We load and unload machine tools with small steel parts, and want a six-axis articulated robot arm of our own with a two-finger gripper. Its controller is a separate project and stands beside it.

1. Quantity: 1,500 a year.
2. Payload 7 kg at the tool flange; reach 908 mm from shoulder axis to wrist centre. The load may be held level at full reach without a time limit.
3. Load moments at the wrist: 16.2 N m about forearm roll and wrist pitch, 6.86 N m about tool roll.
4. Travel: waist ±210°; shoulder 115° forward and 100° back from upright; elbow from straight to 145°; forearm roll ±180°; wrist pitch ±105°; tool roll ±320°.
5. Speed: 250°/s at waist, shoulder and elbow, 300°/s at forearm roll and wrist pitch, 600°/s at tool roll.
6. Repeatability 0.03 mm.
7. The gripper holds oiled steel parts of up to 2 kg; its jaws travel at least 18 mm in all.
8. Mass at most 75 kg with gripper.
9. To fit our cells: at most 260 mm behind the waist axis, cable aside, and 175 mm to each side at the base; above the base, no more than 300 mm wide.
10. Floor plate: four M8 on a 205 mm square. Tool flange: ISO 9409-1-31.5-4-M5.
11. 200 V AC drives, fed by one cable at the rear. Two air lines must reach the forearm. Nothing may hang outside the arm.
12. The arm must know its position after two years without power, and anything that is used up for this must be changed from outside.
13. Mechanical stops at waist, shoulder and elbow must halt a run-away at full speed, stretched out, with full load.
14. Dry indoor hall, IP40.
15. We machine, weld, paint and assemble; regular suppliers cover electronics, forgings, mouldings, extrusions, castings, sheet metal, rubber, printed parts, plating and standard drives.

# The design

**What the load asks of each axis**

The worst posture is the arm stretched out level. I split the reach into a 435 mm upper arm and a 470 mm forearm set 50 mm off the elbow axis: 435 + √(470² + 50²) = 907.7 mm. The flange lies 85 mm further out, so the payload alone puts 7 × 9.81 × 0.993 = 68 N m on the shoulder. With the links I estimate 170 N m there and about 62 N m at the elbow.

Motors of 3,000 rpm rating, able to run at 6,000, turn strain-wave reducers. These have no backlash to spoil the repeatability, and a crossed-roller output bearing is built in. Planetary gearheads would tolerate shocks better, but have play.

**Keeping the cables inside**

The harness must pass the waist, which turns more than once. A motor on the waist axis would be simplest, but blocks the way. So the 750 W motor stands in a side box and drives a hollow size 32 reducer by belt, with a 36 mm hole. An acetal sleeve keeps the wires off the fast shaft. The forearm roll does the same with a size 20 unit.

The harness lies in coils: ±240° over 560 mm at the waist is 429°/m, and ±200° over 425 mm at the forearm is 471°/m. I choose wires and 4 mm air hoses for 500°/m.

**A shoulder within 300 mm**

Hung outside the shoulder, a 750 W motor adds 120 mm to one side. I lay it on the axis inside the upper arm's barrel, keyed straight into a 100:1 reducer. That fills the near side, so the upper arm hangs between two cheeks, and the far side runs on a hollow journal in a 120 × 150 mm ball bearing. The harness goes through its 98 mm bore. A single cheek would be narrower but leave no such way. Over its covers the shoulder measures 266 mm.

The elbow follows the same scheme: a reducer near, a hollow trunnion far, and a 400 W motor across the upper arm with a belt.

**Turning the tool without a motor in the wrist**

A 100 W motor is 84 mm long without its shaft, and only 48.5 mm lie between the pitch axis and the tool reducer. It would reach into the pitch drive or push the flange forward. Both wrist motors therefore lie across the forearm. One drives pitch; the other turns a shaft on the pitch axis, and a pair of hardened mitre gears, module 1.5 with 20 teeth, leads on to the tool reducer. The gears run in a closed, greased room.

Six fine wires pass this room in a 5 mm steel tube and end at a slip ring in the flange, so tool roll winds nothing up. An electric gripper needs only those wires; an air gripper would need a rotary air joint as well.

**What the drives give**

Continuous torque is motor torque × ratio × 0.75, or the reducer's own limit if that is less. Tool roll loses another 5% in its gears.

The waist has 99 N m, and its peak of 281 is what accelerates the arm. The shoulder has 178 against 170, with a peak of 433. The elbow has 82 against 62. Forearm roll has 0.318 × 102 × 0.75 = 24.3 and pitch 18.9, against 16.2. Tool roll has 9, its reducer's limit for the average torque in short turns, against 6.86; a 50 W motor would give only 5.7.

The elbow and tool motors reach 6,000 rpm at full speed, and the others stay below.

**Stopping a run-away**

At 321°/s the stretched arm carries ½ × 13.75 × 5.6² = 216 J by my estimate of its inertia, and about 270 J with its drive and gravity's work. A rubber buffer that fills the room there, Ø32 × 21.5 mm, is 17.3 cm³; at 5 J/cm³ it takes 86 J. So each stop of waist, shoulder and elbow is a thin cup of normalised mild steel whose wall folds, and which is then replaced. The shoulder's has a 14 mm bore and a 1.3 mm wall. I estimate 29 kN over 9.3 mm, with 10 mm available. A 1.5 mm urethane bumper in its mouth takes slow knocks.

A fixed waist stop would end the travel within one turn. Here a Ø20 pin in the shoulder pushes a loose steel dog up to 81° either way along a groove in the base, and the stop comes at about 243°.

**Castings, covers and turned pieces**

The links are hollow, with closed cavities that die-casting slides cannot leave. At 1,500 a year, sand casting round cores suits them: A356 aluminium, with walls of 5 mm in elbow and forearm and 8 mm in the upper arm, thickened to 17 mm where the shoulder stops strike. The base is cast iron, for a stiff, damped foot and a track in which the steel dog can slide.

The shaped covers are ABS with 2.5 mm walls, moulded with draft; the flat ones are cut from sheet. Motor plates are laser-cut steel, slotted along the belt for tensioning. Hubs, journals and the flange are turned from C45.

A pilot centres each reducer, and a diamond pin beside it only clocks it, so that scatter in their distance cannot jam the joint.

Motors, reducers, belts, pulleys, gears, bearings, slip ring and gripper actuator are bought.

**Building and servicing it**

The shoulder is lowered onto the base with its reducer in place, and the waist motor and belt follow. The upper arm comes down between the cheeks; its drive slides in from the near side, bearing and journal from the far side. Forearm and elbow are joined on the bench and set into the fork. Wrist and gripper follow, then harness and covers.

Four lithium cells sit behind their own small cover. The harness runs through the waist and forearm-roll belts, so changing those means unplugging it on one side. The waist cups come out only once the shoulder is lifted.

**Check against the brief**

- Quantity: the processes suit 1,500 a year.
- Payload: met. At the full wrist moment the load's centre lies 151 mm beyond the flange, which adds 10 N m: 180 at the shoulder. Held still, that asks 180 / 100 = 1.8 N m of the motor, which at 3,000 rpm, or 314 rad/s, is rated for 750 / 314 = 2.39; the reducer's 178 N m limits its life in turning, not at rest. The shoulder brake must hold the same 1.8 N m, so each servo is ordered with a brake that holds its motor's rated torque: here 2.39, a third more. The motor's heat in the closed barrel isn't worked out, so for long holds the controller is to set the brake.
- Reach: met, 907.7 mm, or 908 rounded.
- Wrist moments: met, with 24.3, 18.9 and 9 N m, the last for short turns.
- Travel: met, at ±240°; 130° and 110°; 162°; ±200°; ±120°; ±360°.
- Speed: met with no part in the gripper, at 288, 321, 360, 337, 450 and 720°/s. Not met with one at full reach, where the gripper's cap leaves waist and shoulder 105°/s and the elbow about 158. This stays open: at 250°/s from the shoulder a 2 kg part pulls with 42 N, or 61 with its weight, which asks 102 N a pad. Either the gripper must be stronger, or the buyer must allow slower moves. Pitching also turns the tool gears, which costs tool roll up to 9°/s.
- Repeatability: to be tested.
- Gripper: travel met, 20 mm. Two pads at 70 N with friction of 0.3 hold 42 N against 20 N of weight, so holding is met at rest. At full shoulder speed and reach a 2 kg part pulls with 68 N, so flat oiled parts need a slower move. So whenever the gripper signals a part, the controller is to hold that part to 2 m/s and to 5 m/s² in all, the pull of the swing included. With the weight added that asks 2 × (9.81 + 5) = 30 N of the 42. Stretched out, 1.09 m from the shoulder to the part, it leaves 105°/s there, less than half of the 250 asked, and costs cycle time. An emergency stop drops the brakes, which grip as hard at any speed and may still throw the part at someone, so the manual calls for guards round the cell that stop it even at the arm's full speed.
- Mass: met, 67.5 kg with gripper.
- Room: met; 235 mm behind, 158 mm to the side, 266 mm wide above the base.
- Floor and tool interfaces: met; four 9 mm holes for M8 on a 205 mm square, and four M5 on a 31.5 mm circle with a 20 mm recess and 5 mm dowel hole.
- Cables and air: met; one cable at the rear feeds the 200 V servos, all wires run inside, and both hoses end in unions sunk in the forearm. The farthest encoder loses an estimated 0.2 V of the 0.25 V allowed, so the controller must make up its own cable's drop.
- Position memory: met by calculation; 8 Ah / 0.3 mA is three years against two, and the cells' cover opens from outside.
- Run-away stops: to be tested by dropping weights on the cups. Only the shoulder's is worked out here, with 0.7 mm to spare on estimates; waist and elbow must follow before release. The shoulder reducer may see about 1,200 N m at first, over its momentary 841, so it is inspected after every such hit. So is the waist reducer, whose bearing is then tilted by an estimated 4,200 N m, over its static 3,600. Neither overload is settled by that: the shoulder cups must fold further at less force, in deeper wells, or both reducers must be larger. Forearm roll has no mechanical stop and relies on the controller.
- IP40: to be tested on the first arm, with a 1 mm wire at every joint and cover.

design.py (build123d, millimetres) builds the pieces and their assembly, and ends with product, the parts list, where each made piece names the folder of its shop programs. Its other words: bodies: what moves as one, the first standing still; joins: how the copies of a body hold; joints: a tree, each at 0 in the pose drawn; stops: copies that meet at the end of a range; couples: gears, screws, belts and cables; followers: pushed along until they touch; order: each copy with the way it comes from, and how far; show: about six seconds of the product at work; stands: false if it is held, hung or bolted down; mounted: what a wall, door or bench holds; pushed: stays until it is moved on; carries: the load of its use; yearly: how many are made in a year; spec: the ratings, loads, sizes and flows of such a product; drives: what moves each axis; tools: tool points with their payload; harnesses: wires and cables with their ends, holds and runs, cut to length. Part 1 of 5:

FILE: design.py
"""Six-axis industrial arm, 7 kg payload, 908 mm reach, with a two-finger gripper.

Each link is drawn in a frame of its own, with the upper arm upright and the forearm level:
-x is forward, -y the near side, z up."""

import math
from collections import defaultdict, namedtuple
from functools import cache

from build123d import *


# ---------------------------------------------------------------- axes
SHOULDER_HEIGHT, ARM_LENGTH, ELBOW_OFFSET, FOREARM_LENGTH, FLANGE_REACH = 400, 435, 50, 470, 85
PAYLOAD, WRIST_MOMENTS = 7, {"J4": 16.2, "J5": 16.2, "J6": 6.86}  # kg; N m allowed
POSE = {"J1": 5, "J2": -22, "J3": 101, "J4": 0, "J5": 45, "J6": 0}
# J2, J3 and J5 end on bumpers; the controller keeps them to -110 .. 130, 0 .. 162 and -120 .. 120, and sets all other ends
LIMITS = {"J1": (-240, 240), "J2": (-111.5, 130.5), "J3": (-1.5, 162.5), "J4": (-200, 200), "J5": (-122, 122), "J6": (-360, 360)}

# ---------------------------------------------------------------- shop sizes
DRAFT = math.tan(math.radians(1.5))
LEAST_DRAFT = math.tan(math.radians(1.1))
STOCK = 2.5  # on machined faces of castings
RIB = 6
COVER_WALL = 2.5
SEATS = {"near shoulder": 12, "far shoulder": 7, "arm": 7, "elbow": 4, "near forearm": 20, "far forearm": 10, "box": 4}  # plastic under each cover's screw heads
LEAD_IN = 0.5
PILOT_PLAY = 0.04  # comes off each spigot
CARRIER_PLAY = 0.02  # of the bevel carrier, which puts the far J5 bearing on the axis; ground to g5
JOURNAL_PLAY = 0.3  # of the J2 journal in the arm: its bearing centres it before it is screwed down
PRESS = 0.01  # of a small bearing ring or a dowel
SEAT_PRESS = 0.03  # of a large bearing ring in aluminium, N7
SLIDE = 0.03  # comes off a journal on which a bearing floats, g6
STOP_PRESS = 0.03  # of a stop pin in aluminium
FLOAT = 0.3  # end play of a far-side bearing; the reducer locates the joint
KEY_PLAY = 0.2
PITCH = {3: 0.5, 4: 0.7, 5: 0.8, 6: 1.0, 8: 1.25, 12: 1.0}
TAP_DRILL = {3: 2.5, 4: 3.3, 5: 4.2, 6: 5.0, 8: 6.8, 12: 11.0}
CLEARANCE = {3: 3.4, 4: 4.5, 5: 5.5, 6: 6.6, 8: 9.0}
COUNTERBORE = {3: 6.5, 4: 8.0, 5: 9.5, 6: 11.0, 8: 14.5}
CAP_HEAD = {3: (5.5, 2.5), 4: (7, 3), 5: (8.5, 4), 6: (10, 5), 8: (13, 6)}  # ISO 4762: head, key
BUTTON_HEAD = {3: (5.7, 1.65, 2), 4: (7.6, 2.2, 2.5), 6: (10.5, 3.3, 4)}  # ISO 7380: head, height, key

# ---------------------------------------------------------------- bought drive units
Motor = namedtuple("Motor", "name watts square corners flange pilot circle screw shaft reach stator brake encoder encoder_d plug grams sockets", defaults=("left",))
MOTOR_750 = Motor("Servo 750 W", 750, 80, 104, 8, 70, 90, 6, 19, 35, 62, 32, 26, 56, "Mini-Fit 2x3", (1600, 650, 650, 100))
MOTOR_400 = Motor("Servo 400 W", 400, 60, 80, 7, 50, 70, 5, 14, 30, 58, 30, 24, 46, "Mini-Fit 2x3", (850, 320, 400, 80))
MOTOR_100 = Motor("Servo 100 W", 100, 40, 54, 6, 30, 46, 4, 8, 20, 44, 23, 17, 34, "Micro-Fit 2x3", (300, 90, 170, 40))
J2_MOTOR = MOTOR_750._replace(name="J2 servo", sockets="back")  # so that a hand reaches them in the journal's bore
J6_MOTOR = MOTOR_100._replace(name="J6 servo", reach=15, sockets="right")
RATED_RPM, OVERLOAD, EFFICIENCY, MITRE_EFFICIENCY = 3000, 3, 0.75, 0.95  # of each motor; of belt and reducer together; of the J6 gears
MOTORS = {"J1": MOTOR_750, "J2": J2_MOTOR, "J3": MOTOR_400, "J4": MOTOR_100, "J5": MOTOR_100, "J6": J6_MOTOR}
ENCODER_PLUG = "JST GH 7"
PLUGS = {"Mini-Fit 2x3": (14, 9.8, 9), "Micro-Fit 2x3": (10.1, 7.1, 6), ENCODER_PLUG: (10.3, 4.4, 3),
         "Mini-Fit 2x8": (35, 9.8, 9), "Micro-Fit 2x12": (37.1, 7.1, 6), "DF11 30": (32.2, 5.2, 4.5)}  # each socket's mouth and depth
KEYS = {8: (3, 1.2), 14: (5, 2), 17: (3, 1.2), 19: (6, 2.5), 28: (4, 1.5), 45: (5, 2)}  # a bought unit's shaft: the key's width, and its height over the shaft
CROSS_SHAFT, J6_SHAFT, CROSS_KEY = 8, 10, (2, 0.8)  # DIN 6885

Ring = namedtuple("Ring", "screw count circle")
Reducer = namedtuple("Reducer", "size ratio flange_d body_d output_d rear_d front flange length outer inner dowels shaft hollow grams")
REDUCERS = {
    "J1": Reducer(32, 50, 142, 115, 104, 112, 24, 14, 54, Ring(6, 12, 130), Ring(6, 12, 88), (6, 6), 45, 36, (1630, 1150, 820, 6)),
    "J2": Reducer(32, 100, 138, 113, 90, 113, 24, 13, 52, Ring(6, 12, 125), Ring(8, 8, 68), (6, 6), 19, 0, (1850, 1000, 330, 5)),
    "J3": Reducer(25, 80, 107, 86, 68, 82, 27, 10, 41, Ring(5, 8, 96), Ring(6, 8, 50), (4, 6), 14, 0, (1000, 450, 210, 4)),
    "J4": Reducer(20, 50, 88, 70, 60, 70, 20, 8, 40, Ring(4, 8, 80), Ring(4, 8, 50), (4, 4), 28, 23, (560, 270, 270, 3)),
    "J5": Reducer(17, 50, 79, 63, 52, 56, 20, 7, 32.5, Ring(4, 8, 71), Ring(4, 8, 40), (4, 4), 17, 11, (390, 190, 95, 3)),
    "J6": Reducer(14, 50, 64, 64, 42, 50, 1, 5, 28.5, Ring(3, 8, 57), Ring(4, 4, 30), (3, 5), J6_SHAFT, 12, (190, 100, 42, 2)),
}
DOWELS = {3: (8, 4), 4: (10, 4.5), 5: (10, 3), 6: (16, 8)}  # ISO 2338: length, and how far it stands out
DIAMOND_PLAY, DIAMOND_LAND = 0.04, 1  # a diamond pin's head: what comes off its diameter, and the width of its two lands
HUB_PIN, HUB_PIN_SHANK = 6, 5  # the J2 hub's hole goes through, so its pin is stepped and seats on its head
GREASE_PORTS = {"J1": 210, "J3": 270, "J4": 270, "J5": 270, "J6": 90}  # round each reducer's axis; J2 runs in oil
NIPPLE, NIPPLE_THREAD, NIPPLE_HEAD, NIPPLE_SEAT = 6, 4, 3, 11  # DIN 3405
REAR_WALL = 5  # of a reducer
Belt = namedtuple("Belt", "pitch length width small large")
BELTS = {"J1": Belt(5, 400, 15, 24, 48), "J3": Belt(5, 475, 10, 24, 30), "J4": Belt(3, 267, 6, 24, 48), "J5": Belt(3, 399, 6, 24, 38), "J6": Belt(3, 276, 6, 24, 24)}
BELT_PLANE = {"J1": 162, "J3": 94.5, "J4": 46, "J5": 58.5, "J6": 50.5}  # the belt's middle, along the joint's axis
PITCH_LINE = {5: 0.48, 3: 0.38}  # the cord's height over a pulley's teeth
BELT_TOOTH, TOOTH_PLAY = {5: (3.25, 1.77, 0.55), 3: (1.95, 1.11, 0.28)}, 0.04  # S5M and S3M grooves: width, depth, radius at the mouth
PULLEY_FLANGE = {5: (43, 1.2), 3: (26, 1)}  # outside, thickness
BEARINGS = {"61824": (120, 150, 16), "61812": (60, 78, 10), "61810": (50, 65, 7), "6800": (10, 19, 5), "698": (8, 19, 6)}
CIRCLIPS = {10: (9.6, 1.1, 1, 12.8)}  # DIN 471: groove, its width, thickness, outside
O_RING, LIP = (74, 2), 0.6

# ---------------------------------------------------------------- end stops of J1 to J3
# Each is a soft steel cup whose wall folds in a run-away, and which is then replaced. A urethane bumper in its mouth takes slow knocks.
Cup = namedtuple("Cup", "name bore wall length rim ends screw screw_length")  # ends: the thickness of its floor and its rim
CUPS = {"J1": Cup("Waist", 12, 0.8, 32, 15, 1.5, 4, 8), "J2": Cup("Shoulder", 14, 1.3, 20, 25, 2, 6, 10), "J3": Cup("Elbow", 10, 0.75, 16.5, 15, 1.5, 4, 8)}
BUMPER_THICK, BUMPER_SPIGOT, BUMPER_SQUEEZE = 1.5, 3, 0.8

# ---------------------------------------------------------------- base
FOOT, FOOT_THICK, FOOT_CORNER, FOOT_HOLES, FOOT_PAD, FOOT_RELIEF = 245, 18, 18, 205, 42, 3
DATUM_FACE, DATUM_PAD, DATUM_SPREAD = 123.5, (16, 14), 58  # machined pads on the foot's edges, which are pushed against pins in the floor plate
DRUM_R, DRUM_TOP, DRUM_WALL, COLLAR_R, COLLAR_TOP = 110, 227, 6.5, 120, 40
BOX_HALF, BOX_TOP, REAR_FACE, SIDE_FACE = 62, 213, 135, 124
BOX_EDGE, BOX_BLEND, COLLAR_BLEND = 6, 5, 4
GUSSET, GUSSET_HALF = [(80, 10), (120, 10), (120, 44), (80, 92)], 68  # low on each flank of the side box
REAR_FACE_SCREWS = [(-49, 189), (49, 189)]  # they blank the threads for an option plate
CONNECTOR_HALF, CONNECTOR_BOTTOM, CONNECTOR_TOP, CONNECTOR_FACE, CONNECTOR_WALL = 60, 8, 182, 162, 6
HOOD_DEPTH, HOOD_HALF, HOOD_TOP, HOOD_NOSE, HOOD_BOTTOM, CABLE_HEIGHT, CABLE_D = 70, 48, 178, 122, 12, 74, 16
CABLE_END = 440  # the machine cable stops short of the controller
HOSE_D, HOSE_BORE = 4, 2.5
UNION_THREAD, UNION_WALL, UNION_INSIDE, UNION_WELL, UNION_PITCH = 12, 8, 15, 24, 26  # the well takes a 14 mm socket
MOTOR_COVER_DEPTH, MOTOR_COVER_BOTTOM, BOX_GROOVE_FLOOR = 34, 9, 60.5
MOTOR_COVER_SCREWS = [(x, z) for x in (-56.5, 56.5) for z in (24, 111, 198)]
CONNECTOR_SCREWS = [(y, z) for y in (-53, 53) for z in (40, 110)] + [(0, 175)]
HOOD_SCREWS = [(y, z) for y in (-41, 41) for z in (28, 85, 168)]
HOOD_STEP = (12, 36)  # its lower rear edge is set back so far, up to this height
DECK_TOP, DECK_BOTTOM, CUP_R, SOLE_HOLE, SOLE_PLATE, SOLE_RING = 190, 178, 75, 176, 200, Ring(4, 6, 189)
DECK_HOLE, BASE_CEILING, BRACKET_SEAT, BASE_RIBS = 46, 198, 12, (145, 200, 255, 310)
J1_PLATE_Z, J1_PLATE_SCREWS = 151, [(x, y) for x in (-43, 43) for y in (39, 58)]
DOG_R, DOG_GROOVE, DOG_HALF_ANGLE, DOG_TRAVEL, PIN_DEPTH, DOG_DEPTH = 92, 20, 12, 81, 9, 27  # the dog's bumpers meet the ends of its track nearly 3 degrees past each end of J1
STOP_PIN, DOG_HOME = (20, 40), 40  # the shoulder's pin stands opposite the middle of the dog's track
DOG_CUP_Z, TRACK_FLOOR, TRACK_CORNER = 9.5, 7, 3.2  # the dog's cups pass under the pin, and have room for their folds
BATTERY_X, BATTERY_Z, BATTERY_SCREWS, CELL_D, CELL_LENGTH = 113, 150, 86, 14.5, 50
BOARD, BOARD_HOLES, BOARD_THICK, BOARD_X, BOARD_Z = (90, 46), (81, 37), 1.6, 151, 142
SOCKET, SOCKET_HOLES = (44, 56), (32, 68)  # the machine cable's socket

# ---------------------------------------------------------------- shoulder
HUB_BOTTOM = DRUM_TOP + 1
CHEEK = [(0, SHOULDER_HEIGHT, 96), (0, 299, 60)]  # teardrop at the cover's seat
CHEEK_IN, CHEEK_OUT, CHEEK_FLOOR, CHEEK_RIM, SHOULDER_CROWN = 77.5, 113, 87, 7, 19
GABLE = [(-112, 240), (-28.5, 299.6), (112, 234.1)]  # its eaves lie low, so that the arm clears it for 5 degrees past each end of J2
SHOULDER_PADS = [(x, SHOULDER_HEIGHT + z) for z in (80, -80) for x in (-15, 15)]
SHOULDER_SCREWS = [(0, 487), (-73, 447), (73, 447), (-71, 343), (71, 343), (0, 248)]
LIFT_PAD_X, LIFT_PAD_BOTTOM, LIFT_HOLE_Z, LIFT_PAD_SCREW = 74, 254, 292, (66, 262)
TOP_PAD_X, TOP_PAD_Z, TOP_PAD_HOLES = 22, 499, 15
TOP_LEDGE, GABLE_BLEND = 58, 6  # the ledge runs on from the pad, so far behind J2
BUMPER_WELL, BUMPER_Y = 32, 54
CUP_SEAT = (26, 2)  # spot-faced in the floor of each well
BUMPER_FACES = [(99.4 - LIMITS["J2"][1], 62.7, -127), (-90 - LIMITS["J2"][0], 97, 124)]  # the arm's face at each end of J2: its tilt, its distance from the axis, and the stop's place along it
J1_NIPPLE_Z = 275
J2_OUTPUT, J2_HUB_SEAT, J2_HUB_D, J2_HUB_RING = 101, 102, 178, Ring(6, 8, 163)
J2_BEARING, JOURNAL_BORE, JOURNAL_PILOT, JOURNAL_END, JOURNAL_RING = 80, 98, 102, 99, Ring(4, 8, 110)
ADAPTER_D, ADAPTER_THICK, ADAPTER_PILOT, ADAPTER_RING, ADAPTER_TURN = 110, 10, 66, Ring(5, 4, 98), 20
CHEEK_TIE = (-6, 104, 311)  # the tie plate's seat

# ---------------------------------------------------------------- upper arm
BARREL_R, BARREL_HALF, BEAM_HALF, BEAM_WAIST, ARM_WALL = 97, 76, 73, 67, 8
BEAM = [(0, 0, 98), (28, 232, 70), (64, 311, 16), (32, 277, 50), (-255, 75, -200), (-62, -50, 19)]  # side view
FORK_LEAN, FORK_LENGTH, FORK_R, FORK_TIP_R = 12, 181, 72, 53
FORK = [(0, 0, FORK_R), (0, -FORK_LENGTH, FORK_TIP_R)]  # about J3, before it leans
FORK_IN, FORK_FLOOR, FORK_OUT, FORK_RIM, ARM_CROWN = 62.5, 72, 90, 6, 20
ARM_SCREWS = [(0, 64), (-62, -20), (62, -20), (-50, -133), (50, -133), (0, -226)]
ARM_PADS = [((-14, 46), (14, 46)), ((-45, -84), (-42, -114)), ((45, -84), (42, -114))]
TRUNNION_D, TRUNNION_PILOT, TRUNNION_RING = 101, 82, Ring(4, 6, 92)
TOOLING_HOLE_D, TOOLING_HOLES = 6, [(0, -84), (-14, -218), (14, -218)]
J3_WINDOW = [(-25.5, -28, 6), (25.5, -28, 6), (19.5, 34, 12), (-15.5, 30, 16)]  # about its motor
FORK_TIE, FORK_EARTH = -114, (-32, -80)
STRIKE_PAD = (30, 9)  # width and height; it thickens the wall from inside where each J2 stop meets it
MARK_PAD = (16, 6, 104)  # width, height, and place over J2
BAR_RADIUS, BAR_ANGLE, BAR_REACH = 98, 28, 22.5  # the J3 stop passes through both tines, below and behind the axis; its bumpers end so far from its middle
BAR_HEAD, BAR_BODY, BAR_TIP, BAR_FLAT = 25, 24.8, 20, 20  # the head is pressed into the near tine and the tip into the far one; each cup stands on a flat

# ---------------------------------------------------------------- elbow
ELBOW_R, ELBOW_HALF, NOSE, NOSE_HALF, EDGE_R, ELBOW_WALL = 72, 61, 85, 49, 16, 5
ELBOW_SIDE = [(0, 0, 76), (-43, -26, 125), (-120, 79, 20), (-120, 21, 20), (-96, -19, -20)]
ELBOW_SEAT, ELBOW_SEAT_ANGLE = 52, 35  # the cover's plane, from J3
# The lugs that meet the J3 stop, as circles (behind the struck face, toward the tip, r) about the point of contact.
LUG_HALF, LUG_LEAN, LUG_INSIDE = 18, 15, 36
FOLD_LUG = [(0, -23, 1), (36, -28, 1), (34, -19, 2), (7, 7, 3), (3, 7, 3), (-6, -14, -6), (-7, -22, 1)]  # its back leans on the block under the nose
STRETCH_LUG = [(-10, -46, 2), (40, -52, 2), (48, -40, 2), (10, 6, 4), (3, 7, 3), (-8, -16, -8), (-10, -26, 1)]
LUG_BAY, LUG_GAP, LUG_FLARE = (-41, 3), 1.5, 10  # the cover is notched round the stretch lug
NOSE_BLOCK, NOSE_BLOCK_HOLE = (-83, -13), -7  # its front and its underside
FLARE, FLARE_LEDGE = [(46, -20, 14, 64), (58, -12, 8, 57)], 8  # the blend from nose to barrel, as circles (y, x, z, r)
ELBOW_SCREWS = [(u, s * y) for u, y in ((-50, 39.5), (26, 41.5)) for s in (-1, 1)]
ELBOW_EARTH = (-2, -40.5)
ELBOW_DATUM = 30  # bored with the reducer's pilot; the far bearing seat is centred on it
J4_OUTPUT, NOSE_INSIDE, J3_WALL, J4_PLATE_X, J4_EARS = 83, 75, 37, -37, (25, 6)

# ---------------------------------------------------------------- forearm
TIP_R, FAR_TIP_R, FOREARM_ROOT, FOREARM_WALL, COVER_END = 46, 39, NOSE + 1, 5, -276
NEAR_FLANK = [(-60, -46), (-300, -67), (-530, -73)]  # top view
FAR_FLANK = [(-60, 47.5), (-300, 58), (-530, 61)]
NEAR_SEAT, FAR_SEAT, TINE_IN, THROAT = 42, 40, 34.5, -404
THROAT_FLAT, THROAT_SLOPE = 32, 38  # the throat's edges fall back, clear of the J6 reducer
BELLY_BOSS, TINE_HOLE = (-280, 30, 52), (-460, -38.3, 45.3)  # place, width and depth under the axis
STOP_BLOCK, STOP_BLOCK_SCREWS, WRIST_BUMPER, WRIST_BUMPER_STATION = 40, 24, (12, 6), 38  # the J5 stop; its pads meet the wrist's neck
FOREARM_SCREWS = [(x, z) for x in (-398, -283) for z in (-36, 36)]
FOREARM_PADS = [(-369, -28), (-369, 28)]
LID_X, LID_Z, LID, LID_HOLES = -320, 48.5, (136, 68), (124, 56)
WINDOW, WRIST_PLATE_SCREWS = (-391, -292, 31), (12, 37)  # for the wrist motors
UNION_X, UNION_SEAT = -258, 48  # the air outlets are sunk flush in the far flank
BRIDGE_X, BRIDGE_FOOT, BRIDGE_RISE, BRIDGE_REACH = -422, 16, 21, 39  # the bracket that leads the tool wires over the J5 pulley

# ---------------------------------------------------------------- wrist; stations count from the wrist centre
WRIST_R, WRIST_HALF, NECK_HALF, WRIST_FACE, J6_PLATE, J6_HOLES, J6_SEAT = 45, 33, 34, 44, 9, 54, 71
NECK_RIBS = 43  # under the axis, on both flanks of the neck; the J5 stop passes between them
J6_SCREWS_SUNK = 2.5
GEAR_NIPPLE, GEAR_FEED, NECK_HOLE = (-37, -11, 31), 21.5, (-38, -28)
J5_WALL, GEAR_ROOM, J6_SPIGOT, J6_NOSE, FIRST_BEARING, J6_BEARING_END = 17, 48, 34, 25, 21, 45
CARRIER_D, CARRIER_SEAT, CARRIER_FLANGE, CARRIER_END, CARRIER_RING = 64, 26, 3.5, 45, Ring(3, 6, 58)
CARRIER_STUB = BEARINGS["61810"][0] + 2 * PRESS
BEVEL_MODULE, BEVEL_TEETH, BEVEL_FRONT, BEVEL_BACK, SHIM = 1.5, 20, 10, 18, 0.2
TOOL_D, TOOL_THICK, TOOL_RECESS, RECESS_DEPTH, TOOL_RING, TOOL_DOWEL = 40, 8, 20, 4, Ring(5, 4, 31.5), 5  # ISO 9409-1-31.5-4-M5
WIRE_TUBE, TUBE_BEND, TUBE_START, TUBE_PLAY = (5, 0.5), 10, 21.5, 0.2  # outside and wall; its short leg floats in the J5 sleeve
TUBE_BUSH, FIRST_BUSH, BUSH_PRESS = (6, 5), 15, 0.05  # outside and length; two carry the tube in the J6 shaft, and close to its nominal size when pressed in
TUBE_JOURNAL, JOURNAL_START = 4.94, 12  # the tube's long leg is ground to a running fit in its bushes
TUBE_SEAL, TUBE_LIP, SLEEVE_HEAD = (10, 2), 0.15, 3.5  # outside and width; one on each leg keeps the grease in the gear room
SLIP_RING, SLIP_RING_COLLAR, SLIP_RING_SEAT, BOND = (8, 11), (9.6, 0.8), 74, 0.1  # it slides into the tool flange, with room for retaining compound
TANG, TANG_PLAY = (3, 3), 0.3  # across its flats, and length; the rotor's tang floats in a slot of the tube
TOOL_SOCKET, TOOL_SOCKET_SUNK = (14, 11, 2.5), 0.2  # its pads lie under the floor of the recess
CONTACTS = [(2.54 * x, 1.27 * y) for y in (-1, 1) for x in (-1, 0, 1)]

# ---------------------------------------------------------------- gripper
COUPLING_D, COUPLING_THICK, GRIPPER_RING = 48, 10, Ring(4, 2, 38)
COUPLING_BORE, COUPLING_DOWEL = 16, (18, 4.5)  # the dowel's length, and its depth in the flange; its other end keys the gripper and so the plug
GRIPPER_PLUG, SPRING_PIN, PIN_FREE, PIN_PRELOAD = 13, 1, 2.7, 1  # the pins meet the socket's pads as the gripper is bolted on
WORK_LOAD = 2  # kg between the pads: 2 x 70 N x 0.3 on oiled steel holds twice that
GRIPPER, JAW_LENGTH, JAW_GAP, JAW_STROKE = (72, 26, 33), 20, 24, 10
PINION_R = 4
FINGER = [(0, 0), (22, 0), (22, 16), (13, 56), (7, 73), (0, 73)]
FINGER_THICK, FINGER_HOLES = 10, [(5, 7), (15, 7)]
PAD_SEAT, PAD_PROUD, PAD_VEE = [(0, 28), (5, 42), (1.5, 73)], 0.5, (52, 10, 2.5)  # the rebate for the rubber pad; its V's place, width and depth

# ---------------------------------------------------------------- origin holes
# A pin through each pair sets its axis with the upper arm upright and the forearm and wrist level; J6 is set by a gauge from the tool dowel's hole to a flat of its housing.
ORIGINS = {"J1": (6, (-97, 0)), "J2": (6, (-50, -67.5)), "J3": (6, (-20, -56)), "J4": (4, (37, 37)), "J5": (4, (38, 0))}  # pin, and place about the axis
BLANKED_HOLES = (TOOLING_HOLE_D, ORIGINS["J4"][0])  # rubber plugs shut the fork's upper tooling holes and J4's origin hole, which lead outside
BLANK_LENGTH, BLANK_RIM, BLANK_HEAD, BLANK_SQUEEZE = 10, 1.5, 1, 0.3

# ---------------------------------------------------------------- cable brackets and sleeves
BRACKET_WIDTH, LEG_WIDTH, BRACKET_HOLES, BRIDGE_THICK, TIE_THICK, TIE_HOLES, TIE_REACH = 20, 12, 11, 2, 3, 30, 19
Bracket = namedtuple("Bracket", "foot leg thick")
BRACKETS = {"Journal bracket": Bracket(16, 24.5, 2), "Elbow bracket": Bracket(43, 29, 3)}
BASE_TIE, FOREARM_TIE = (-78, 20), (-281, -35)  # the base bracket's screws, and its tie's offset; the forearm tie plate's screws and seat
PAD = (8, 20, 1)  # under the harness at each tie
SLEEVES = {"J1": (28.5, 96, 68, 0), "J4": (16, 83, 52, 6)}  # bore at the tip, length under the flange, flange, collar over the screw heads; the harness's plugs pass the bores
SLEEVE_WALL, SLEEVE_FLANGE, SLEEVE_DRAFT = 2, 3.5, math.tan(math.radians(0.55))
SLEEVE_RELIEF = 1  # the flange stands on its rim, so far clear of the wave generator's end
J1_COIL, J4_COIL = (48, 3, 130), (36, 4, 66)  # radius, sixths of a turn, pitch; the harness winds and unwinds there


# ================================================================ features
UP, DOWN, NEAR, FAR, FRONT, BACK = (0, 0, 1), (0, 0, -1), (0, -1, 0), (0, 1, 0), (-1, 0, 0), (1, 0, 0)
CUT, KEEP = Mode.SUBTRACT, Mode.INTERSECT


def on(point, way):
    """A place at a point whose z points that way; its x is the link's x, or y where z lies along x."""
    return Plane(point, (0, 1, 0) if abs(way[0]) > 0.999 else Vector(1, 0, 0) - Vector(way) * way[0], way).location


def side(y):
    """The side view's plane at y; sketches on it read (x, z)."""
    return Plane.XZ.offset(-y)


def band(circles, inset=0.0):
    """The face inside a band laid anticlockwise round circles (x, y, r); a negative r is a hollow bend."""
    rounds = [(Vector(x, y), r - inset) for x, y, r in circles]
    if len(rounds) == 1:
        return Face(Wire.make_circle(rounds[0][1], Plane(rounds[0][0])))
    spans = []
    for (a, ra), (b, rb) in zip(rounds, rounds[1:] + rounds[:1]):
        way, lean = (b - a).normalized(), (ra - rb) / (b - a).length
        out = way * lean + Vector(way.Y, -way.X) * math.sqrt(1 - lean * lean)
        spans.append((a + out * ra, b + out * rb))
    edges = []
    for (p, q), (after, _) in zip(spans, spans[1:] + spans[:1]):
        edges += [Edge.make_line(p, q), Edge.make_tangent_arc(q, q - p, after)]
    return Face(Wire(edges))


def oblong(x0, x1, y0, y1, r):
    """The corner circles of a rounded rectangle."""
    return [(x0 + r, y0 + r, r), (x1 - r, y0 + r, r), (x1 - r, y1 - r, r), (x0 + r, y1 - r, r)]


def tapered(circles, levels, plane=Plane.XY, mode=Mode.ADD):
    """A drafted body: the band at each (height over the plane, inset)."""
    return loft([plane.offset(h) * band(circles, inset) for h, inset in levels], ruled=True, mode=mode)


def across(circles, y0, y1, inset=0.0, mode=Mode.ADD, edge=0.0):
    """A side view drawn from y0 to y1, with draft both ways from the parting at y = 0, and a chamfer round both ends if one is given."""
    levels = [(y0, edge), (y0 + edge, 0), (0, 0), (y1 - edge, 0), (y1, edge)] if edge else [(y0, 0), (0, 0), (y1, 0)]
    return tapered(circles, [(-y, inset + more + abs(y) * DRAFT) for y, more in levels], Plane.XZ, mode)


def slab(circles, z0, z1, plane=Plane.XY, mode=Mode.ADD):
    return extrude(plane.offset(z0) * band(circles), z1 - z0, dir=plane.z_dir, mode=mode)


def outline(points):
    return Face(Wire.make_polygon([Vector(*p) for p in points]))


def prism(points, z0, z1, plane=Plane.XY, mode=Mode.ADD):
    return extrude(plane.offset(z0) * outline(points), z1 - z0, dir=plane.z_dir, mode=mode)


def broken(profile):
    """A profile of (r, z) or (r, z, chamfer) with its chamfers cut."""
    points = []
    for before, p, after in zip(profile[-1:] + profile[:-1], profile, profile[1:] + profile[:1]):
        for q in (before, after) if len(p) > 2 else (None,):
            share = p[2] / math.dist(p[:2], q[:2]) if q else 0
            points.append((p[0] + (q[0] - p[0]) * share, p[1] + (q[1] - p[1]) * share) if q else p)
    return points


def spun(profile):
    return Solid.revolve(Plane.XZ * outline(broken(list(profile))), 360, Axis.Z)


def turned(profile, at=Location(), mode=Mode.ADD):
    """A profile of (r, z) revolved about the z of a place."""
    return revolve(at * (Plane.XZ * outline(broken(profile))), Axis(at), mode=mode)


def rod(d, z0, z1, at=Location(), mode=Mode.ADD):
    return slab([(0, 0, d / 2)], z0, z1, Plane(at), mode)


def edges_at(builder, height, plane=Plane.XY):
    """The edges that lie at one height over a plane."""
    return [e for e in builder.edges() if all(abs(plane.to_local_coords(e @ t).Z - height) < 0.001 for t in (0, 0.4, 1))]


def flanks(near, far):
    """A face between two arcs, each through three points."""
    return Face(Wire([Edge.make_three_point_arc(*near), Edge.make_line(near[2], far[2]), Edge.make_three_point_arc(*far[::-1]), Edge.make_line(far[0], near[0])]))


def flank_edges(builder):
    """The edges round the near and the far face."""
    faces = builder.faces().sort_by(Axis.Y)
    return faces[0].edges() + faces[-1].edges()


def box(x0, x1, y0, y1, z0, z1, at=Location(), mode=Mode.ADD):
    return prism([(x0, y0), (x1, y0), (x1, y1), (x0, y1)], z0, z1, Plane(at), mode)


def centred(width, height, r, x=0.0, y=0.0):
    return oblong(x - width / 2, x + width / 2, y - height / 2, y + height / 2, r)


def corners(width, height):
    return [(x * width / 2, y * height / 2) for x in (-1, 1) for y in (-1, 1)]


def spots(at, points):
    return [at * Pos(*p) for p in points]


def around(at, ring, start=None):
    """The places of a ring of screws; they straddle x unless a starting angle is given."""
    start = 180 / ring.count if start is None else start
    return [at * Rot(0, 0, start + 360 * k / ring.count) * Pos(ring.circle / 2, 0) for k in range(ring.count)]


def flank(y, point=(0, 0), way=None):
    """A place at (x, z) on the face at y, looking outward."""
    return on((point[0], y, point[1]), way or (FAR if y > 0 else NEAR))


def arc_slot(radius, width, half_angle):
    with BuildSketch() as slot:
        SlotArc(Edge.make_circle(radius, start_angle=-half_angle, end_angle=half_angle), width)
    return slot.sketch


# Machined features. Each is cut into -z of its place, save a facing, which clears the stock on +z; the programs are written from the same lists.
Facing = namedtuple("Facing", "name at circles stock", defaults=(8,))
Pocket = namedtuple("Pocket", "name at circles depth")
Bore = namedtuple("Bore", "name at d depth fit", defaults=(False,))
Groove = namedtuple("Groove", "name at radius width depth half_angle")
Holes = namedtuple("Holes", "name places d depth kind through head", defaults=(None,))


def tapped(name, places, size, depth, through=False):
    return Holes(name, places, size, depth, "tapped", through)


def drilled(name, places, d, depth, head=None):
    return Holes(name, places, d, depth, "drilled", True, head)


def blind(name, places, d, depth):
    return Holes(name, places, d, depth, "drilled", False)


def reamed(name, places, d, depth, through=True):
    return Holes(name, places, d, depth, "reamed", through)


def spot_faced(name, places, d, depth):
    """Flats under screw heads and on posts; the places lie on the finished face."""
    return Holes(name, [at * Pos(0, 0, depth) for at in places], d, depth, "faced", False)


def drill_depth(holes):
    """How deep the drill's full diameter goes."""
    return holes.depth + (2.5 * PITCH[holes.d] if holes.kind == "tapped" else 1.5 if holes.kind == "reamed" else 0)


def hole_profile(holes):
    r = holes.d / 2
    mouth = [(holes.head[0] / 2, 1), (holes.head[0] / 2, -holes.head[1]), (r, -holes.head[1])] if holes.head else [(r, 1)]
    if holes.through or holes.kind == "faced":
        floor = -holes.depth - 0.5 * holes.through
        return [(0, 1), *mouth, (r, floor), (0, floor)]
    core = TAP_DRILL[holes.d] / 2 if holes.kind == "tapped" else r
    step = [(r, -holes.depth), (core, -holes.depth)] if core < r else []
    return [(0, 1), *mouth, *step, (core, -drill_depth(holes)), (0, -drill_depth(holes) - core * math.tan(math.radians(20)))]


def machine(features):
    """Cuts a list of features from the piece that is being built."""
    for f in features:
        if isinstance(f, Facing):
            slab(f.circles, 0, f.stock, Plane(f.at), CUT)
        elif isinstance(f, Pocket):
            slab(f.circles, -f.depth, 0.5, Plane(f.at), CUT)
        elif isinstance(f, Bore):
            mouth = [(f.d / 2 + LEAD_IN, 0), (f.d / 2, -LEAD_IN)] if f.fit else [(f.d / 2, 0)]
            turned([(0, 0), *mouth, (f.d / 2, -f.depth), (0, -f.depth)], f.at, CUT)
        elif isinstance(f, Groove) and f.half_angle < 180:
            extrude(f.at * arc_slot(f.radius, f.width, f.half_angle), -f.depth, mode=CUT)
        elif isinstance(f, Groove):
            turned([(f.radius + r * f.width / 2, z) for r, z in ((-1, 0), (1, 0), (1, -f.depth), (-1, -f.depth))], f.at, CUT)
    for faced in (True, False):
        drills = [at * tool for f in features if isinstance(f, Holes) and (f.kind == "faced") == faced for tool in [spun(hole_profile(f))] for at in f.places]
        if drills:
            add(drills, mode=CUT)


def places(features, name):
    return next(f.places for f in features if f.name == name)


# ================================================================ where the drives sit
def pitch_radius(pitch, teeth):
    return pitch * teeth / math.tau


def centres(joint):
    """The shaft distance that a stock belt gives."""
    belt = BELTS[joint]
    small, large = pitch_radius(belt.pitch, belt.small), pitch_radius(belt.pitch, belt.large)
    free = belt.length - math.pi * (small + large)
    return round((free + math.sqrt(free**2 - 8 * (large - small) ** 2)) / 4, 1)


FORK_AT = Pos(0, 0, ARM_LENGTH) * Rot(0, -FORK_LEAN, 0)
FORK_PLANE = Plane(FORK_AT * Plane.XZ.location)
J2_AXIS, J5_AXIS = (0, SHOULDER_HEIGHT), (-FOREARM_LENGTH, 0)
J6_AT = on((0, 0, 0), FRONT)
PLATE_THICK = {joint: MOTORS[joint].screw for joint in BELTS}  # one diameter of thread for the motor's screws
# each reducer's output face, in the frame of the link that carries its housing
REDUCER_AT = {
    "J1": on((0, 0, DECK_TOP), DOWN),
    "J2": flank(-J2_OUTPUT) * Rot(0, 0, 180),
    "J3": FORK_AT * flank(REDUCERS["J3"].front - FORK_FLOOR, way=FAR),
    "J4": on((-J4_OUTPUT, 0, 0), BACK),
    "J5": flank(REDUCERS["J5"].front - NEAR_SEAT, J5_AXIS, FAR),
    "J6": J6_AT * Pos(0, 0, FLANGE_REACH - TOOL_THICK),
}
# the same face, in the frame of the link that is bolted to it
OUTPUT_AT = {
    "J1": REDUCER_AT["J1"],
    "J2": flank(-J2_OUTPUT, J2_AXIS),
    "J3": flank(REDUCERS["J3"].front - FORK_FLOOR, way=FAR),
    "J4": on((-J4_OUTPUT, 0, ELBOW_OFFSET), BACK),
    "J5": flank(REDUCERS["J5"].front - NEAR_SEAT, way=FAR),
    "J6": REDUCER_AT["J6"],
}
# each motor's flange face; its sockets lie toward x
MOTOR_AT = {
    "J1": Pos(0, centres("J1"), J1_PLATE_Z - PLATE_THICK["J1"]) * Rot(0, 0, -90),
    "J2": REDUCER_AT["J2"] * Pos(0, 0, -REDUCERS["J2"].length - ADAPTER_THICK),
    "J3": FORK_AT * flank(-FORK_FLOOR, (0, -centres("J3"))) * Rot(0, 0, 90),
    "J4": on((J4_PLATE_X + PLATE_THICK["J4"], 0, ELBOW_OFFSET - centres("J4")), FRONT),
    "J5": flank(-NEAR_SEAT, (centres("J5") - FOREARM_LENGTH, 0)) * Rot(0, 0, 90),
    "J6": flank(FAR_SEAT, (centres("J6") - FOREARM_LENGTH, 0)) * Rot(0, 0, -90),
}
J3_PLATE_SCREWS = corners(24, 76)
J3_PLATE = [(24, -24, 8), (24, 24, 8), (14, 38, 6), (-14, 38, 6), (-24, 24, 8), (-24, -24, 8), (-14, -38, 6), (14, -38, 6)]
WRIST_PLATE_SLOTS = corners(2 * WRIST_PLATE_SCREWS[1], 2 * WRIST_PLATE_SCREWS[0])


def flange_at(joint, rear=False):
    """The front or the rear face of a reducer's housing flange; z points to the front."""
    return REDUCER_AT[joint] * Pos(0, 0, -REDUCERS[joint].front - rear * REDUCERS[joint].flange)


def output_places(joint, at):
    """A reducer's output screws. At J5 two places stay free for the mitre gear to pass, at J6 one for the dowel."""
    free = {"J5": (0, 4), "J6": (3,)}.get(joint, ())
    return [place for k, place in enumerate(around(at, REDUCERS[joint].inner, 0 if free else None)) if k not in free]


def housing_dowel(joint):
    """On the face of a reducer's flange that lies against its link; z points into the link."""
    r = REDUCERS[joint]
    return Pos(r.outer.circle / 2, 0, -r.front) * (Location() if joint in ("J3", "J5") else Pos(0, 0, -r.flange) * FLIP)


def output_dowel(joint):
    """On a reducer's output face; at J6 it shares the tool dowel's hole."""
    return Pos(0, -TOOL_RING.circle / 2) if joint == "J6" else Pos(REDUCERS[joint].inner.circle / 2, 0)


def dowel_hole(name, at, d, wall=None):
    """H7, for the end of a dowel that stands out; it goes through if the wall is given."""
    return reamed(name, [at], d, wall or DOWELS[d][1] + 0.5, bool(wall))


def housing_dowel_hole(joint, wall=None, frame=Location()):
    return dowel_hole(f"{joint} housing dowel", frame.inverse() * REDUCER_AT[joint] * housing_dowel(joint) * FLIP, REDUCERS[joint].dowels[0], wall)


def output_dowel_hole(joint, wall):
    return dowel_hole(f"{joint} output dowel", OUTPUT_AT[joint] * output_dowel(joint) * FLIP, REDUCERS[joint].dowels[1], wall)


def origin_hole(joint, axis, way, wall=None):
    """Beside a point of the joint's axis; it goes through if the wall is given."""
    d, (u, v) = ORIGINS[joint]
    offset = {"J1": (u, v, 0), "J4": (0, u, v)}.get(joint, (u, 0, v))
    return reamed(f"{joint} origin", [on(Vector(axis) + Vector(offset), way)], d, wall or 5, bool(wall))


def grease_port(joint):
    """On a reducer: in the back of its flange, or in the side of its body where that lies deep in a bore."""
    r, turn = REDUCERS[joint], Rot(0, 0, GREASE_PORTS[joint])
    if joint in ("J4", "J6"):
        behind_teeth = REAR_WALL - r.length
        return turn * on((r.rear_d / 2, 0, behind_teeth if joint == "J4" else (behind_teeth - r.front - r.flange) / 2), BACK)
    return turn * Pos((r.rear_d + r.flange_d) / 4, 0, -r.front - r.flange) * FLIP


def nipple_at(joint):
    return REDUCER_AT[joint] * grease_port(joint) * Pos(0, 0, NIPPLE_WALLS.get(joint, 0))


def nipple_hole(joint, sunk, frame=Location()):
    at = frame.inverse() * nipple_at(joint)
    return [spot_faced(f"{joint} nipple seat", [at], NIPPLE_SEAT, sunk), tapped(f"{joint} nipple", [at], NIPPLE, NIPPLE_WALLS[joint], True)]


def bracket_holes(at, name, inside=False):
    """On the foot's outer face, or on the one inside the bend."""
    return spots(at * Pos(0, 0, BRACKETS[name].thick * inside), [(BRACKETS[name].foot - 5, s * BRACKET_HOLES / 2) for s in (-1, 1)])


def tie_holes(at):
    return spots(at, [(-TIE_HOLES / 2, 0), (TIE_HOLES / 2, 0)])


def stop_height(joint):
    return CUPS[joint].length + BUMPER_THICK


def cup_threads(joint, seats):
    cup = CUPS[joint]
    return tapped("crush cups", seats, cup.screw, cup.screw_length - cup.ends + 1.5)


def dog_cup_places():
    """On the dog's ends; each cup lies along a chord of the track."""
    lean = math.degrees(math.asin(stop_height("J1") / 2 / DOG_R))
    return [Rot(0, 0, s * DOG_HALF_ANGLE) * Pos(DOG_R, 0, DOG_CUP_Z) * Rot(0, 0, s * lean) * on((0, 0, 0), (0, s, 0)) for s in (-1, 1)]


def bumper_places():
    return [Pos(0, BUMPER_Y, SHOULDER_HEIGHT) * Rot(0, tilt, 0) * Pos(reach, 0, -under - stop_height("J2")) for tilt, under, reach in BUMPER_FACES]


def strike_places():
    """Where the J2 stops meet the upper arm, in its frame; z points into its wall."""
    return [Rot(0, end, 0) * Pos(0, 0, -SHOULDER_HEIGHT) * seat * Pos(0, 0, stop_height("J2")) for end, seat in zip(LIMITS["J2"][::-1], bumper_places())]


def bar_cup_places():
    """On the stop bar's flats: one faces the stretch lug, the other the fold lug."""
    return [Rot(0, 0, s * LUG_LEAN) * on((s * (BAR_REACH - stop_height("J3")), 0, along), (s, 0, 0)) for s, along in ((1, -(LUG_INSIDE + ELBOW_HALF) / 2), (-1, 0))]

FLIP = Rot(180, 0, 0)
NIPPLE_WALLS = {"J1": J1_NIPPLE_Z - HUB_BOTTOM, "J4": 10, "J6": 4.5}  # between a nipple and its reducer
GEAR_PORTS = [on((*GEAR_NIPPLE[:2], s * GEAR_NIPPLE[2]), (0, 0, s)) for s in (1, -1)]  # the gear room's nipple and vent plug
DOG_AT = Pos(0, 0, DRUM_TOP - DOG_DEPTH) * Rot(0, 0, DOG_HOME)
STOP_PIN_AT = Rot(0, 0, DOG_HOME) * on((-DOG_R, 0, HUB_BOTTOM), DOWN)
HUB_DOWEL = around(Location(), J2_HUB_RING)[0]
BAR_PLACE = Rot(0, -BAR_ANGLE, 0) * Pos(0, 0, -BAR_RADIUS)  # about J3
BAR_AT = Pos(0, 0, ARM_LENGTH) * BAR_PLACE
STOP_BLOCK_AT = flank(STOP_BLOCK / 2, J5_AXIS, NEAR)
REAR_AT, HOOD_AT = on((REAR_FACE, 0, 0), BACK), on((CONNECTOR_FACE, 0, 0), BACK)
SOCKET_AT = HOOD_AT * Pos(0, CABLE_HEIGHT)
BOARD_AT = on((BOARD_X, 0, BOARD_Z), FRONT) * Rot(0, 0, 180)
BATTERY_AT = flank(BOX_HALF - 1.5, (BATTERY_X, BATTERY_Z))
HOLDER_AT = BATTERY_AT * Pos(0, 0, 2) * FLIP
EARTH_AT = BOARD_AT * Pos(33, -52)
SITE_EARTH_AT = flank(BOX_HALF, (BATTERY_X, 92))  # for the installer's earth lead
AIR_IN = [flank(BOX_HALF, (BATTERY_X, 59 + s * UNION_PITCH / 2)) for s in (-1, 1)]
AIR_OUT = [flank(UNION_SEAT, (UNION_X, s * UNION_PITCH / 2)) for s in (-1, 1)]
TOOL_PAIR, TOOL_PLUG = "Micro-Fit 2x4", (-312, -1, 32)
SOLE_AT = on((0, 0, FOOT_RELIEF + 2), DOWN)
LID_AT = Pos(LID_X, 0, LID_Z)
BASE_BRACKET_AT = Pos(BASE_TIE[0], 0, BRACKET_SEAT - TIE_THICK)
BASE_BRACKET_HOLES = [(0, -BRACKET_HOLES / 2), (0, BRACKET_HOLES / 2)]
BASE_TIE_AT = BASE_BRACKET_AT * Pos(BASE_TIE[1], -TIE_REACH, TIE_THICK)
JOURNAL_BRACKET_AT = flank(JOURNAL_END + BRACKETS["Journal bracket"].thick, (0, 45), NEAR) * Rot(0, 0, 90)
ELBOW_BRACKET_AT = on((J4_PLATE_X + PLATE_THICK["J4"], 0, ELBOW_OFFSET - 6), BACK) * Rot(0, 0, -90)
CHEEK_TIE_AT = on(CHEEK_TIE, FAR)
FORK_TIE_AT = FORK_AT * flank(FORK_FLOOR, (0, FORK_TIE))
BRIDGE_AT = flank(-NEAR_SEAT, (BRIDGE_X, 0))
BRIDGE_HOLES = [(11, -BRACKET_HOLES / 2), (11, BRACKET_HOLES / 2)]
BATTERY_FLANGE = centred(30, 100, 6)
FOREARM_TIE_AT = Pos(FOREARM_TIE[0], 0, FOREARM_TIE[1]) * Rot(0, 0, -90)


# ================================================================ outer shapes, as cast
@cache
def base_skin():
    lean = (BOX_TOP + STOCK) * LEAST_DRAFT
    drum_foot = DRUM_R + (DRUM_TOP - COLLAR_TOP) * LEAST_DRAFT
    with BuildPart() as foot:
        tapered(oblong(-FOOT / 2, FOOT / 2, -FOOT / 2, FOOT / 2, FOOT_CORNER), [(-STOCK, -0.3), (FOOT_THICK, 0.3)])
        fillet(edges_at(foot, FOOT_THICK), 1.5)
        for turn, along in ((0, -DATUM_SPREAD), (0, DATUM_SPREAD), (90, DATUM_SPREAD)):
            plan = oblong(-DATUM_FACE - 2, 5 - FOOT / 2, along - DATUM_PAD[0] / 2, along + DATUM_PAD[0] / 2, 1.5)
            tapered(plan, [(-STOCK, 0), (DATUM_PAD[1], 0.4)], Plane.XY.rotated((0, 0, turn)))
    with BuildPart() as boxes:
        for plane, face in ((Plane.YZ, REAR_FACE), (Plane.YZ.rotated((0, 0, 90)), SIDE_FACE)):
            with BuildPart() as one:
                prism([(-BOX_HALF - lean, -STOCK), (BOX_HALF + lean, -STOCK), (BOX_HALF, BOX_TOP), (-BOX_HALF, BOX_TOP)], 70, face + 10, plane)
                fillet(one.edges().filter_by(Axis(plane.location)).group_by(Axis.Z)[-1], BOX_EDGE)
                split(bisect_by=Plane(plane.from_local_coords((0, BOX_TOP, face + 1.5)), z_dir=plane.z_dir + Vector(UP) * LEAST_DRAFT), keep=Keep.BOTTOM)
    with BuildPart() as drum:
        turned([(0, 5), (COLLAR_R + 0.4, 5), (COLLAR_R - 0.4, COLLAR_TOP - 3), (drum_foot, COLLAR_TOP), (DRUM_R, DRUM_TOP + STOCK), (0, DRUM_TOP + STOCK)])
        fillet(edges_at(drum, COLLAR_TOP - 3) + edges_at(drum, COLLAR_TOP), 4)
    with BuildPart() as cove:
        rod(2 * (COLLAR_R + COLLAR_BLEND), FOOT_THICK - 1, FOOT_THICK + COLLAR_BLEND - 0.5)
        with Locations((0, 0, FOOT_THICK + COLLAR_BLEND - 0.1)):
            Torus(COLLAR_R + COLLAR_BLEND - 0.3, COLLAR_BLEND, mode=CUT)
        tapered(centred(FOOT, FOOT, FOOT_CORNER), [(FOOT_THICK - 1, 0.6), (COLLAR_TOP, 3)], mode=KEEP)
    with BuildPart() as grooves:  # the cover's upper screw grooves run on to the drum
        for x, z in MOTOR_COVER_SCREWS:
            if z > COLLAR_TOP:
                slab([(math.copysign(BOX_GROOVE_FLOOR + out, x), z, COUNTERBORE[4] / 2) for out in (4, 12)], -60, -SIDE_FACE - 10, Plane.XZ)
        add(drum.part, mode=CUT)
    with BuildPart() as skin:
        add([boxes.part, drum.part])
        fillet([e for e in new_edges(boxes.part, drum.part, combined=skin.part) if e.bounding_box().max.Z > 2 * COLLAR_TOP], BOX_BLEND)
        add(grooves.part, mode=CUT)
        add([foot.part, cove.part])
        loft([Plane((s * GUSSET_HALF, 0, 0), (0, 1, 0), (1, 0, s * LEAST_DRAFT)) * outline(GUSSET) for s in (-1, 1)])
    return skin.part


@cache
def shoulder_skin():
    sole = [(-120, HUB_BOTTOM - 1.5), (0, HUB_BOTTOM - 1.5 - 120 * LEAST_DRAFT), (120, HUB_BOTTOM - 1.5)]
    with BuildPart() as blends:
        prism([(-112, 200), *GABLE, (112, 200)], -CHEEK_IN, CHEEK_IN, Plane.XZ)
        fillet(blends.edges().sort_by(Axis.Z)[-1], 20)
        for s in (-1, 1):
            box(-112, 112, s * CHEEK_IN, s * (CHEEK_IN + 3), 200, 320)
        fillet([e for e in blends.edges() if abs(abs(e.center().Y) - CHEEK_IN) < 0.01 and abs(e.center().X) < 100 and 210 < e.center().Z < 310], GABLE_BLEND)
        across(oblong(4 - LIFT_PAD_X, LIFT_PAD_X - 8, HUB_BOTTOM + 5, 312, 4), -CHEEK_IN - 1, CHEEK_IN + 1, mode=KEEP)
    with BuildPart() as ledge:
        tapered([(*J2_AXIS, TOP_PAD_Z - SHOULDER_HEIGHT)], [(CHEEK_IN, 0), (CHEEK_OUT - 5, 0.8)], Plane.XZ)
        tapered(oblong(0, TOP_LEDGE, TOP_PAD_Z - 30, TOP_PAD_Z + 5, 2), [(CHEEK_IN, 0), (CHEEK_OUT, 0.9)], Plane.XZ, KEEP)
    with BuildPart() as skin:
        rod(2 * DRUM_R, 200, 320)
        prism([(-112, 200), *GABLE, (112, 200)], -120, 120, Plane.XZ, KEEP)
        fillet(skin.edges().sort_by(Axis.Z)[-1], 20)
        prism([*sole, (120, 330), (-120, 330)], -120, 120, Plane.YZ, KEEP)
        add([blends.part, ledge.part])
        for at in bumper_places():
            tapered([(0, 0, BUMPER_WELL / 2)], [(CUP_SEAT[1], 0), (stop_height("J2"), -1.5)], Plane(at), CUT)
        rod(NIPPLE_SEAT + 2, 0, 20, nipple_at("J1"), CUT)
        for s in (-1, 1):
            rod(2 * BARREL_R - 1, -STOCK, 1, flank(s * CHEEK_IN, J2_AXIS))
            tapered(CHEEK, [(s * (CHEEK_IN), -(CHEEK_OUT - CHEEK_IN) * DRAFT), (s * (CHEEK_OUT + STOCK), STOCK * DRAFT)], Plane.XZ)
            tapered(oblong(-LIFT_PAD_X, LIFT_PAD_X, LIFT_PAD_BOTTOM, 345, 4), [(s * CHEEK_IN, -0.5), (s * (CHEEK_OUT - 2), 0.4)], Plane.XZ)  # lifting pads
        tapered(oblong(-TOP_PAD_X, TOP_PAD_X, TOP_PAD_Z - 10, TOP_PAD_Z, 2), [(CHEEK_IN, -0.4), (CHEEK_OUT - 4, 0.4)], Plane.XZ)
    return skin.part


def beam(wall=0.0):
    """The upper arm's bent, waisted beam."""
    with BuildPart() as body:
        across(BEAM, -100, 100, wall)
        waist = [(BEAM_HALF + 1, -110), (BEAM_WAIST, 130), (BEAM_HALF, 350)]
        extrude(Plane.YZ * flanks(*([(s * (y - wall), z) for y, z in waist] for s in (-1, 1))), 150, both=True, mode=KEEP)
        fillet(flank_edges(body), 4 if wall else 9)
    return body.part


@cache
def arm_skin():
    with BuildPart() as skin:
        add(beam())
        for s, way in ((1, NEAR), (-1, FAR)):
            turned([(0, 36), (52, 36), (BARREL_R + 0.5, 59), (BARREL_R, BARREL_HALF + STOCK, STOCK + 1), (0, BARREL_HALF + STOCK)], on((0, 0, 0), way) * Rot(0, 0, 80 * s))
            tapered(FORK, [(s * FORK_IN, -(FORK_OUT - FORK_IN) * DRAFT), (s * (FORK_OUT + STOCK), STOCK * DRAFT)], FORK_PLANE)
            rod(2 * FORK_R, -STOCK, 1, FORK_AT * flank(s * FORK_IN))
        tapered(centred(*MARK_PAD[:2], 2.5, 0, MARK_PAD[2]), [(BEAM_WAIST - 1, -0.5), (BEAM_WAIST + 2, 0)], Plane.XZ)
    return skin.part


SEAT_WAY = (math.cos(math.radians(ELBOW_SEAT_ANGLE)), 0, math.sin(math.radians(ELBOW_SEAT_ANGLE)))
ELBOW_SEAT_AT = on(Vector(SEAT_WAY) * ELBOW_SEAT, SEAT_WAY)
EARTHS = {"shoulder": CHEEK_TIE_AT * Pos(27, 0), "upper arm": FORK_AT * flank(FORK_FLOOR, FORK_EARTH),
          "elbow": ELBOW_SEAT_AT * Pos(*ELBOW_EARTH), "forearm": flank(FAR_SEAT, (WINDOW[1] + 6, 8))}  # on bare machined faces


@cache
def elbow_hood(wall=0.0, lean=0.0):
    """The body that runs from the elbow's nose over its back; the cover's flanks lean in, for draft."""
    half = NOSE_HALF - wall
    with BuildPart() as hood:
        across(ELBOW_SIDE, -60, 60, wall)
        prism([(-half - 220 * lean, -220), (half + 220 * lean, -220), (half - 60 * lean, 60), (-half + 60 * lean, 60)], -220, 220, Plane(ELBOW_SEAT_AT * Plane.YZ.location), KEEP)
        fillet(flank_edges(hood), EDGE_R - wall)
    return hood.part


def stop_lug(end):
    """The lug under the nose, which ends the fold, or the one on the far rim, which ends the stretch."""
    s, face = (-1 if end else 1), BAR_REACH + 0.05
    with BuildPart() as lug:
        if end:
            across(FOLD_LUG, -LUG_HALF, LUG_HALF)
        else:
            tapered(STRETCH_LUG, [(LUG_INSIDE, 0), (ELBOW_HALF + STOCK, (ELBOW_HALF + STOCK - LUG_INSIDE) * LEAST_DRAFT)], Plane.XZ)
    return Rot(0, LIMITS["J3"][end] - 90, 0) * BAR_PLACE * Rot(0, -s * LUG_LEAN, 0) * Plane((s * face, 0, 0), (s, 0, 0), DOWN).location * lug.part


def lug_bay(gap, flare=0.0):
    """The stretch lug's plan on the cover's seat, with a gap round it that may widen outward."""
    u0, u1 = LUG_BAY[0] + 1, LUG_BAY[1] - 1
    return [(u, y, 1 + gap) for u, y in ((u0, LUG_INSIDE + 1), (u1, LUG_INSIDE + 1), (u1 + flare, 2 * NOSE_HALF), (u0 - flare, 2 * NOSE_HALF))]


@cache
def elbow_skin():
    with BuildPart() as flares:
        for s in (-1, 1):
            loft([side(s * y) * band([circle]) for y, *circle in FLARE], ruled=True)
        prism([(-70, FLARE_LEDGE + 1), (0, FLARE_LEDGE - 1), (70, FLARE_LEDGE + 1), (70, 90), (-70, 90)], -90, 10, Plane.YZ, KEEP)
    with BuildPart() as opening:
        box(-150, 150, -NOSE_HALF - 1, NOSE_HALF + 1, STOCK, 60, ELBOW_SEAT_AT)
    with BuildPart() as lug:
        add(stop_lug(0))
        add(opening.part - slab(lug_bay(0), 0, 60, Plane(ELBOW_SEAT_AT), Mode.PRIVATE), mode=CUT)
    with BuildPart() as skin:
        add(elbow_hood())
        prism([(-NOSE - 1.5, -60), (-NOSE - 3, 0), (-NOSE - 1.5, 60), (-200, 60), (-200, -60)], -60, 120, mode=CUT)
        across([(0, 0, ELBOW_R + 1.5)], -ELBOW_HALF - STOCK, ELBOW_HALF + STOCK, edge=STOCK + 1)
        add(flares.part)
        add(opening.part, mode=CUT)
        across(oblong(NOSE_BLOCK[0], -70, NOSE_BLOCK[1], 8, 2), -LUG_HALF - 1, LUG_HALF + 1)
        add([lug.part, stop_lug(1)])
    return skin.part


FAR_TIP = [(-FOREARM_LENGTH, 0, FAR_TIP_R), (-390, 153.3, 200), (0, 0, NOSE_HALF + 0.7), (-390, -153.3, 200)]


@cache
def forearm_form(wall=0.0, slim=False):
    """The whole forearm, from which its casting and both covers are cut; the far side's tip is the slim one."""
    with BuildPart() as form:
        across(FAR_TIP if slim else [(-FOREARM_LENGTH, 0, TIP_R), (0, 0, NOSE_HALF + 0.7)], -90, 90, wall)
        extrude(flanks([(x, y + wall) for x, y in NEAR_FLANK], [(x, y - wall) for x, y in FAR_FLANK]), 80, both=True, mode=KEEP)
        fillet([e for e in flank_edges(form) if e.center().X < -100], (10 if slim else EDGE_R) - wall)
    return form.part


@cache
def forearm_skin():
    with BuildPart() as trim:
        box(-540, THROAT, 0, 80, -60, 60)
        across(FAR_TIP, -90, 90, mode=CUT)
    with BuildPart() as skin:
        add(forearm_form())
        prism([(1.5 - FOREARM_ROOT, -60), (3 - FOREARM_ROOT, 0), (1.5 - FOREARM_ROOT, 60), (0, 60), (0, -60)], -60, 60, mode=CUT)
        for s, seat in ((-1, NEAR_SEAT), (1, FAR_SEAT)):
            prism([(-540, s * (seat + STOCK)), (COVER_END - 2, s * (seat + STOCK)), (COVER_END - 0.5, s * 90), (-540, s * 90)], -60, 60, mode=CUT)
        throat = [(-540, 60), (THROAT - STOCK + (60 - THROAT_FLAT) * math.tan(math.radians(THROAT_SLOPE)), 60), (THROAT - STOCK, THROAT_FLAT)]
        prism(mirrored(throat), STOCK - TINE_IN, TINE_IN - STOCK, Plane.XZ, CUT)
        turned([(0, 44), (BELLY_BOSS[1] / 2 + 2, 44), (BELLY_BOSS[1] / 2, BELLY_BOSS[2] - 0.5), (0, BELLY_BOSS[2])], on((BELLY_BOSS[0], 0, 0), DOWN))
        add(trim.part, mode=CUT)
        across(oblong(LID_X - LID[0] / 2 - 1, LID_X + LID[0] / 2 + 1, 42, LID_Z + STOCK, 1.5), -LID[1] / 2, LID[1] / 2)
    return skin.part


@cache
def wrist_skin():
    with BuildPart() as skin:
        across([(0, 0, WRIST_R + 0.5)], -WRIST_HALF - 2, WRIST_HALF + 2, edge=3)
        across(oblong(-WRIST_FACE - 3, 0, -NECK_RIBS, NECK_HALF, 2), -WRIST_HALF - 2, WRIST_HALF + 2)
    return skin.part


def crown(circles, height, wall=0.0):
    """A cover's crowned body over z = 0, or with a wall the room inside it."""
    shoulder, below = height - 6 - wall, -1 if wall else 0
    with BuildPart() as body:
        tapered(circles, [(below, wall + below * 2 * DRAFT), (shoulder, wall + shoulder * 2 * DRAFT), (height - wall, 36)])
        fillet(edges_at(body, height - wall), 120)
        fillet(edges_at(body, shoulder), 11 - wall)
    return body.part


# ================================================================ castings: the room that the core leaves, the machining, the piece
def air_ports(ports, stock):
    return [*[Bore("air union seat", at * Pos(0, 0, stock), UNION_WELL, stock) for at in ports], tapped("air lines", ports, UNION_THREAD, UNION_WALL, True)]


def track_angle(length):
    return math.degrees(length / DOG_R)
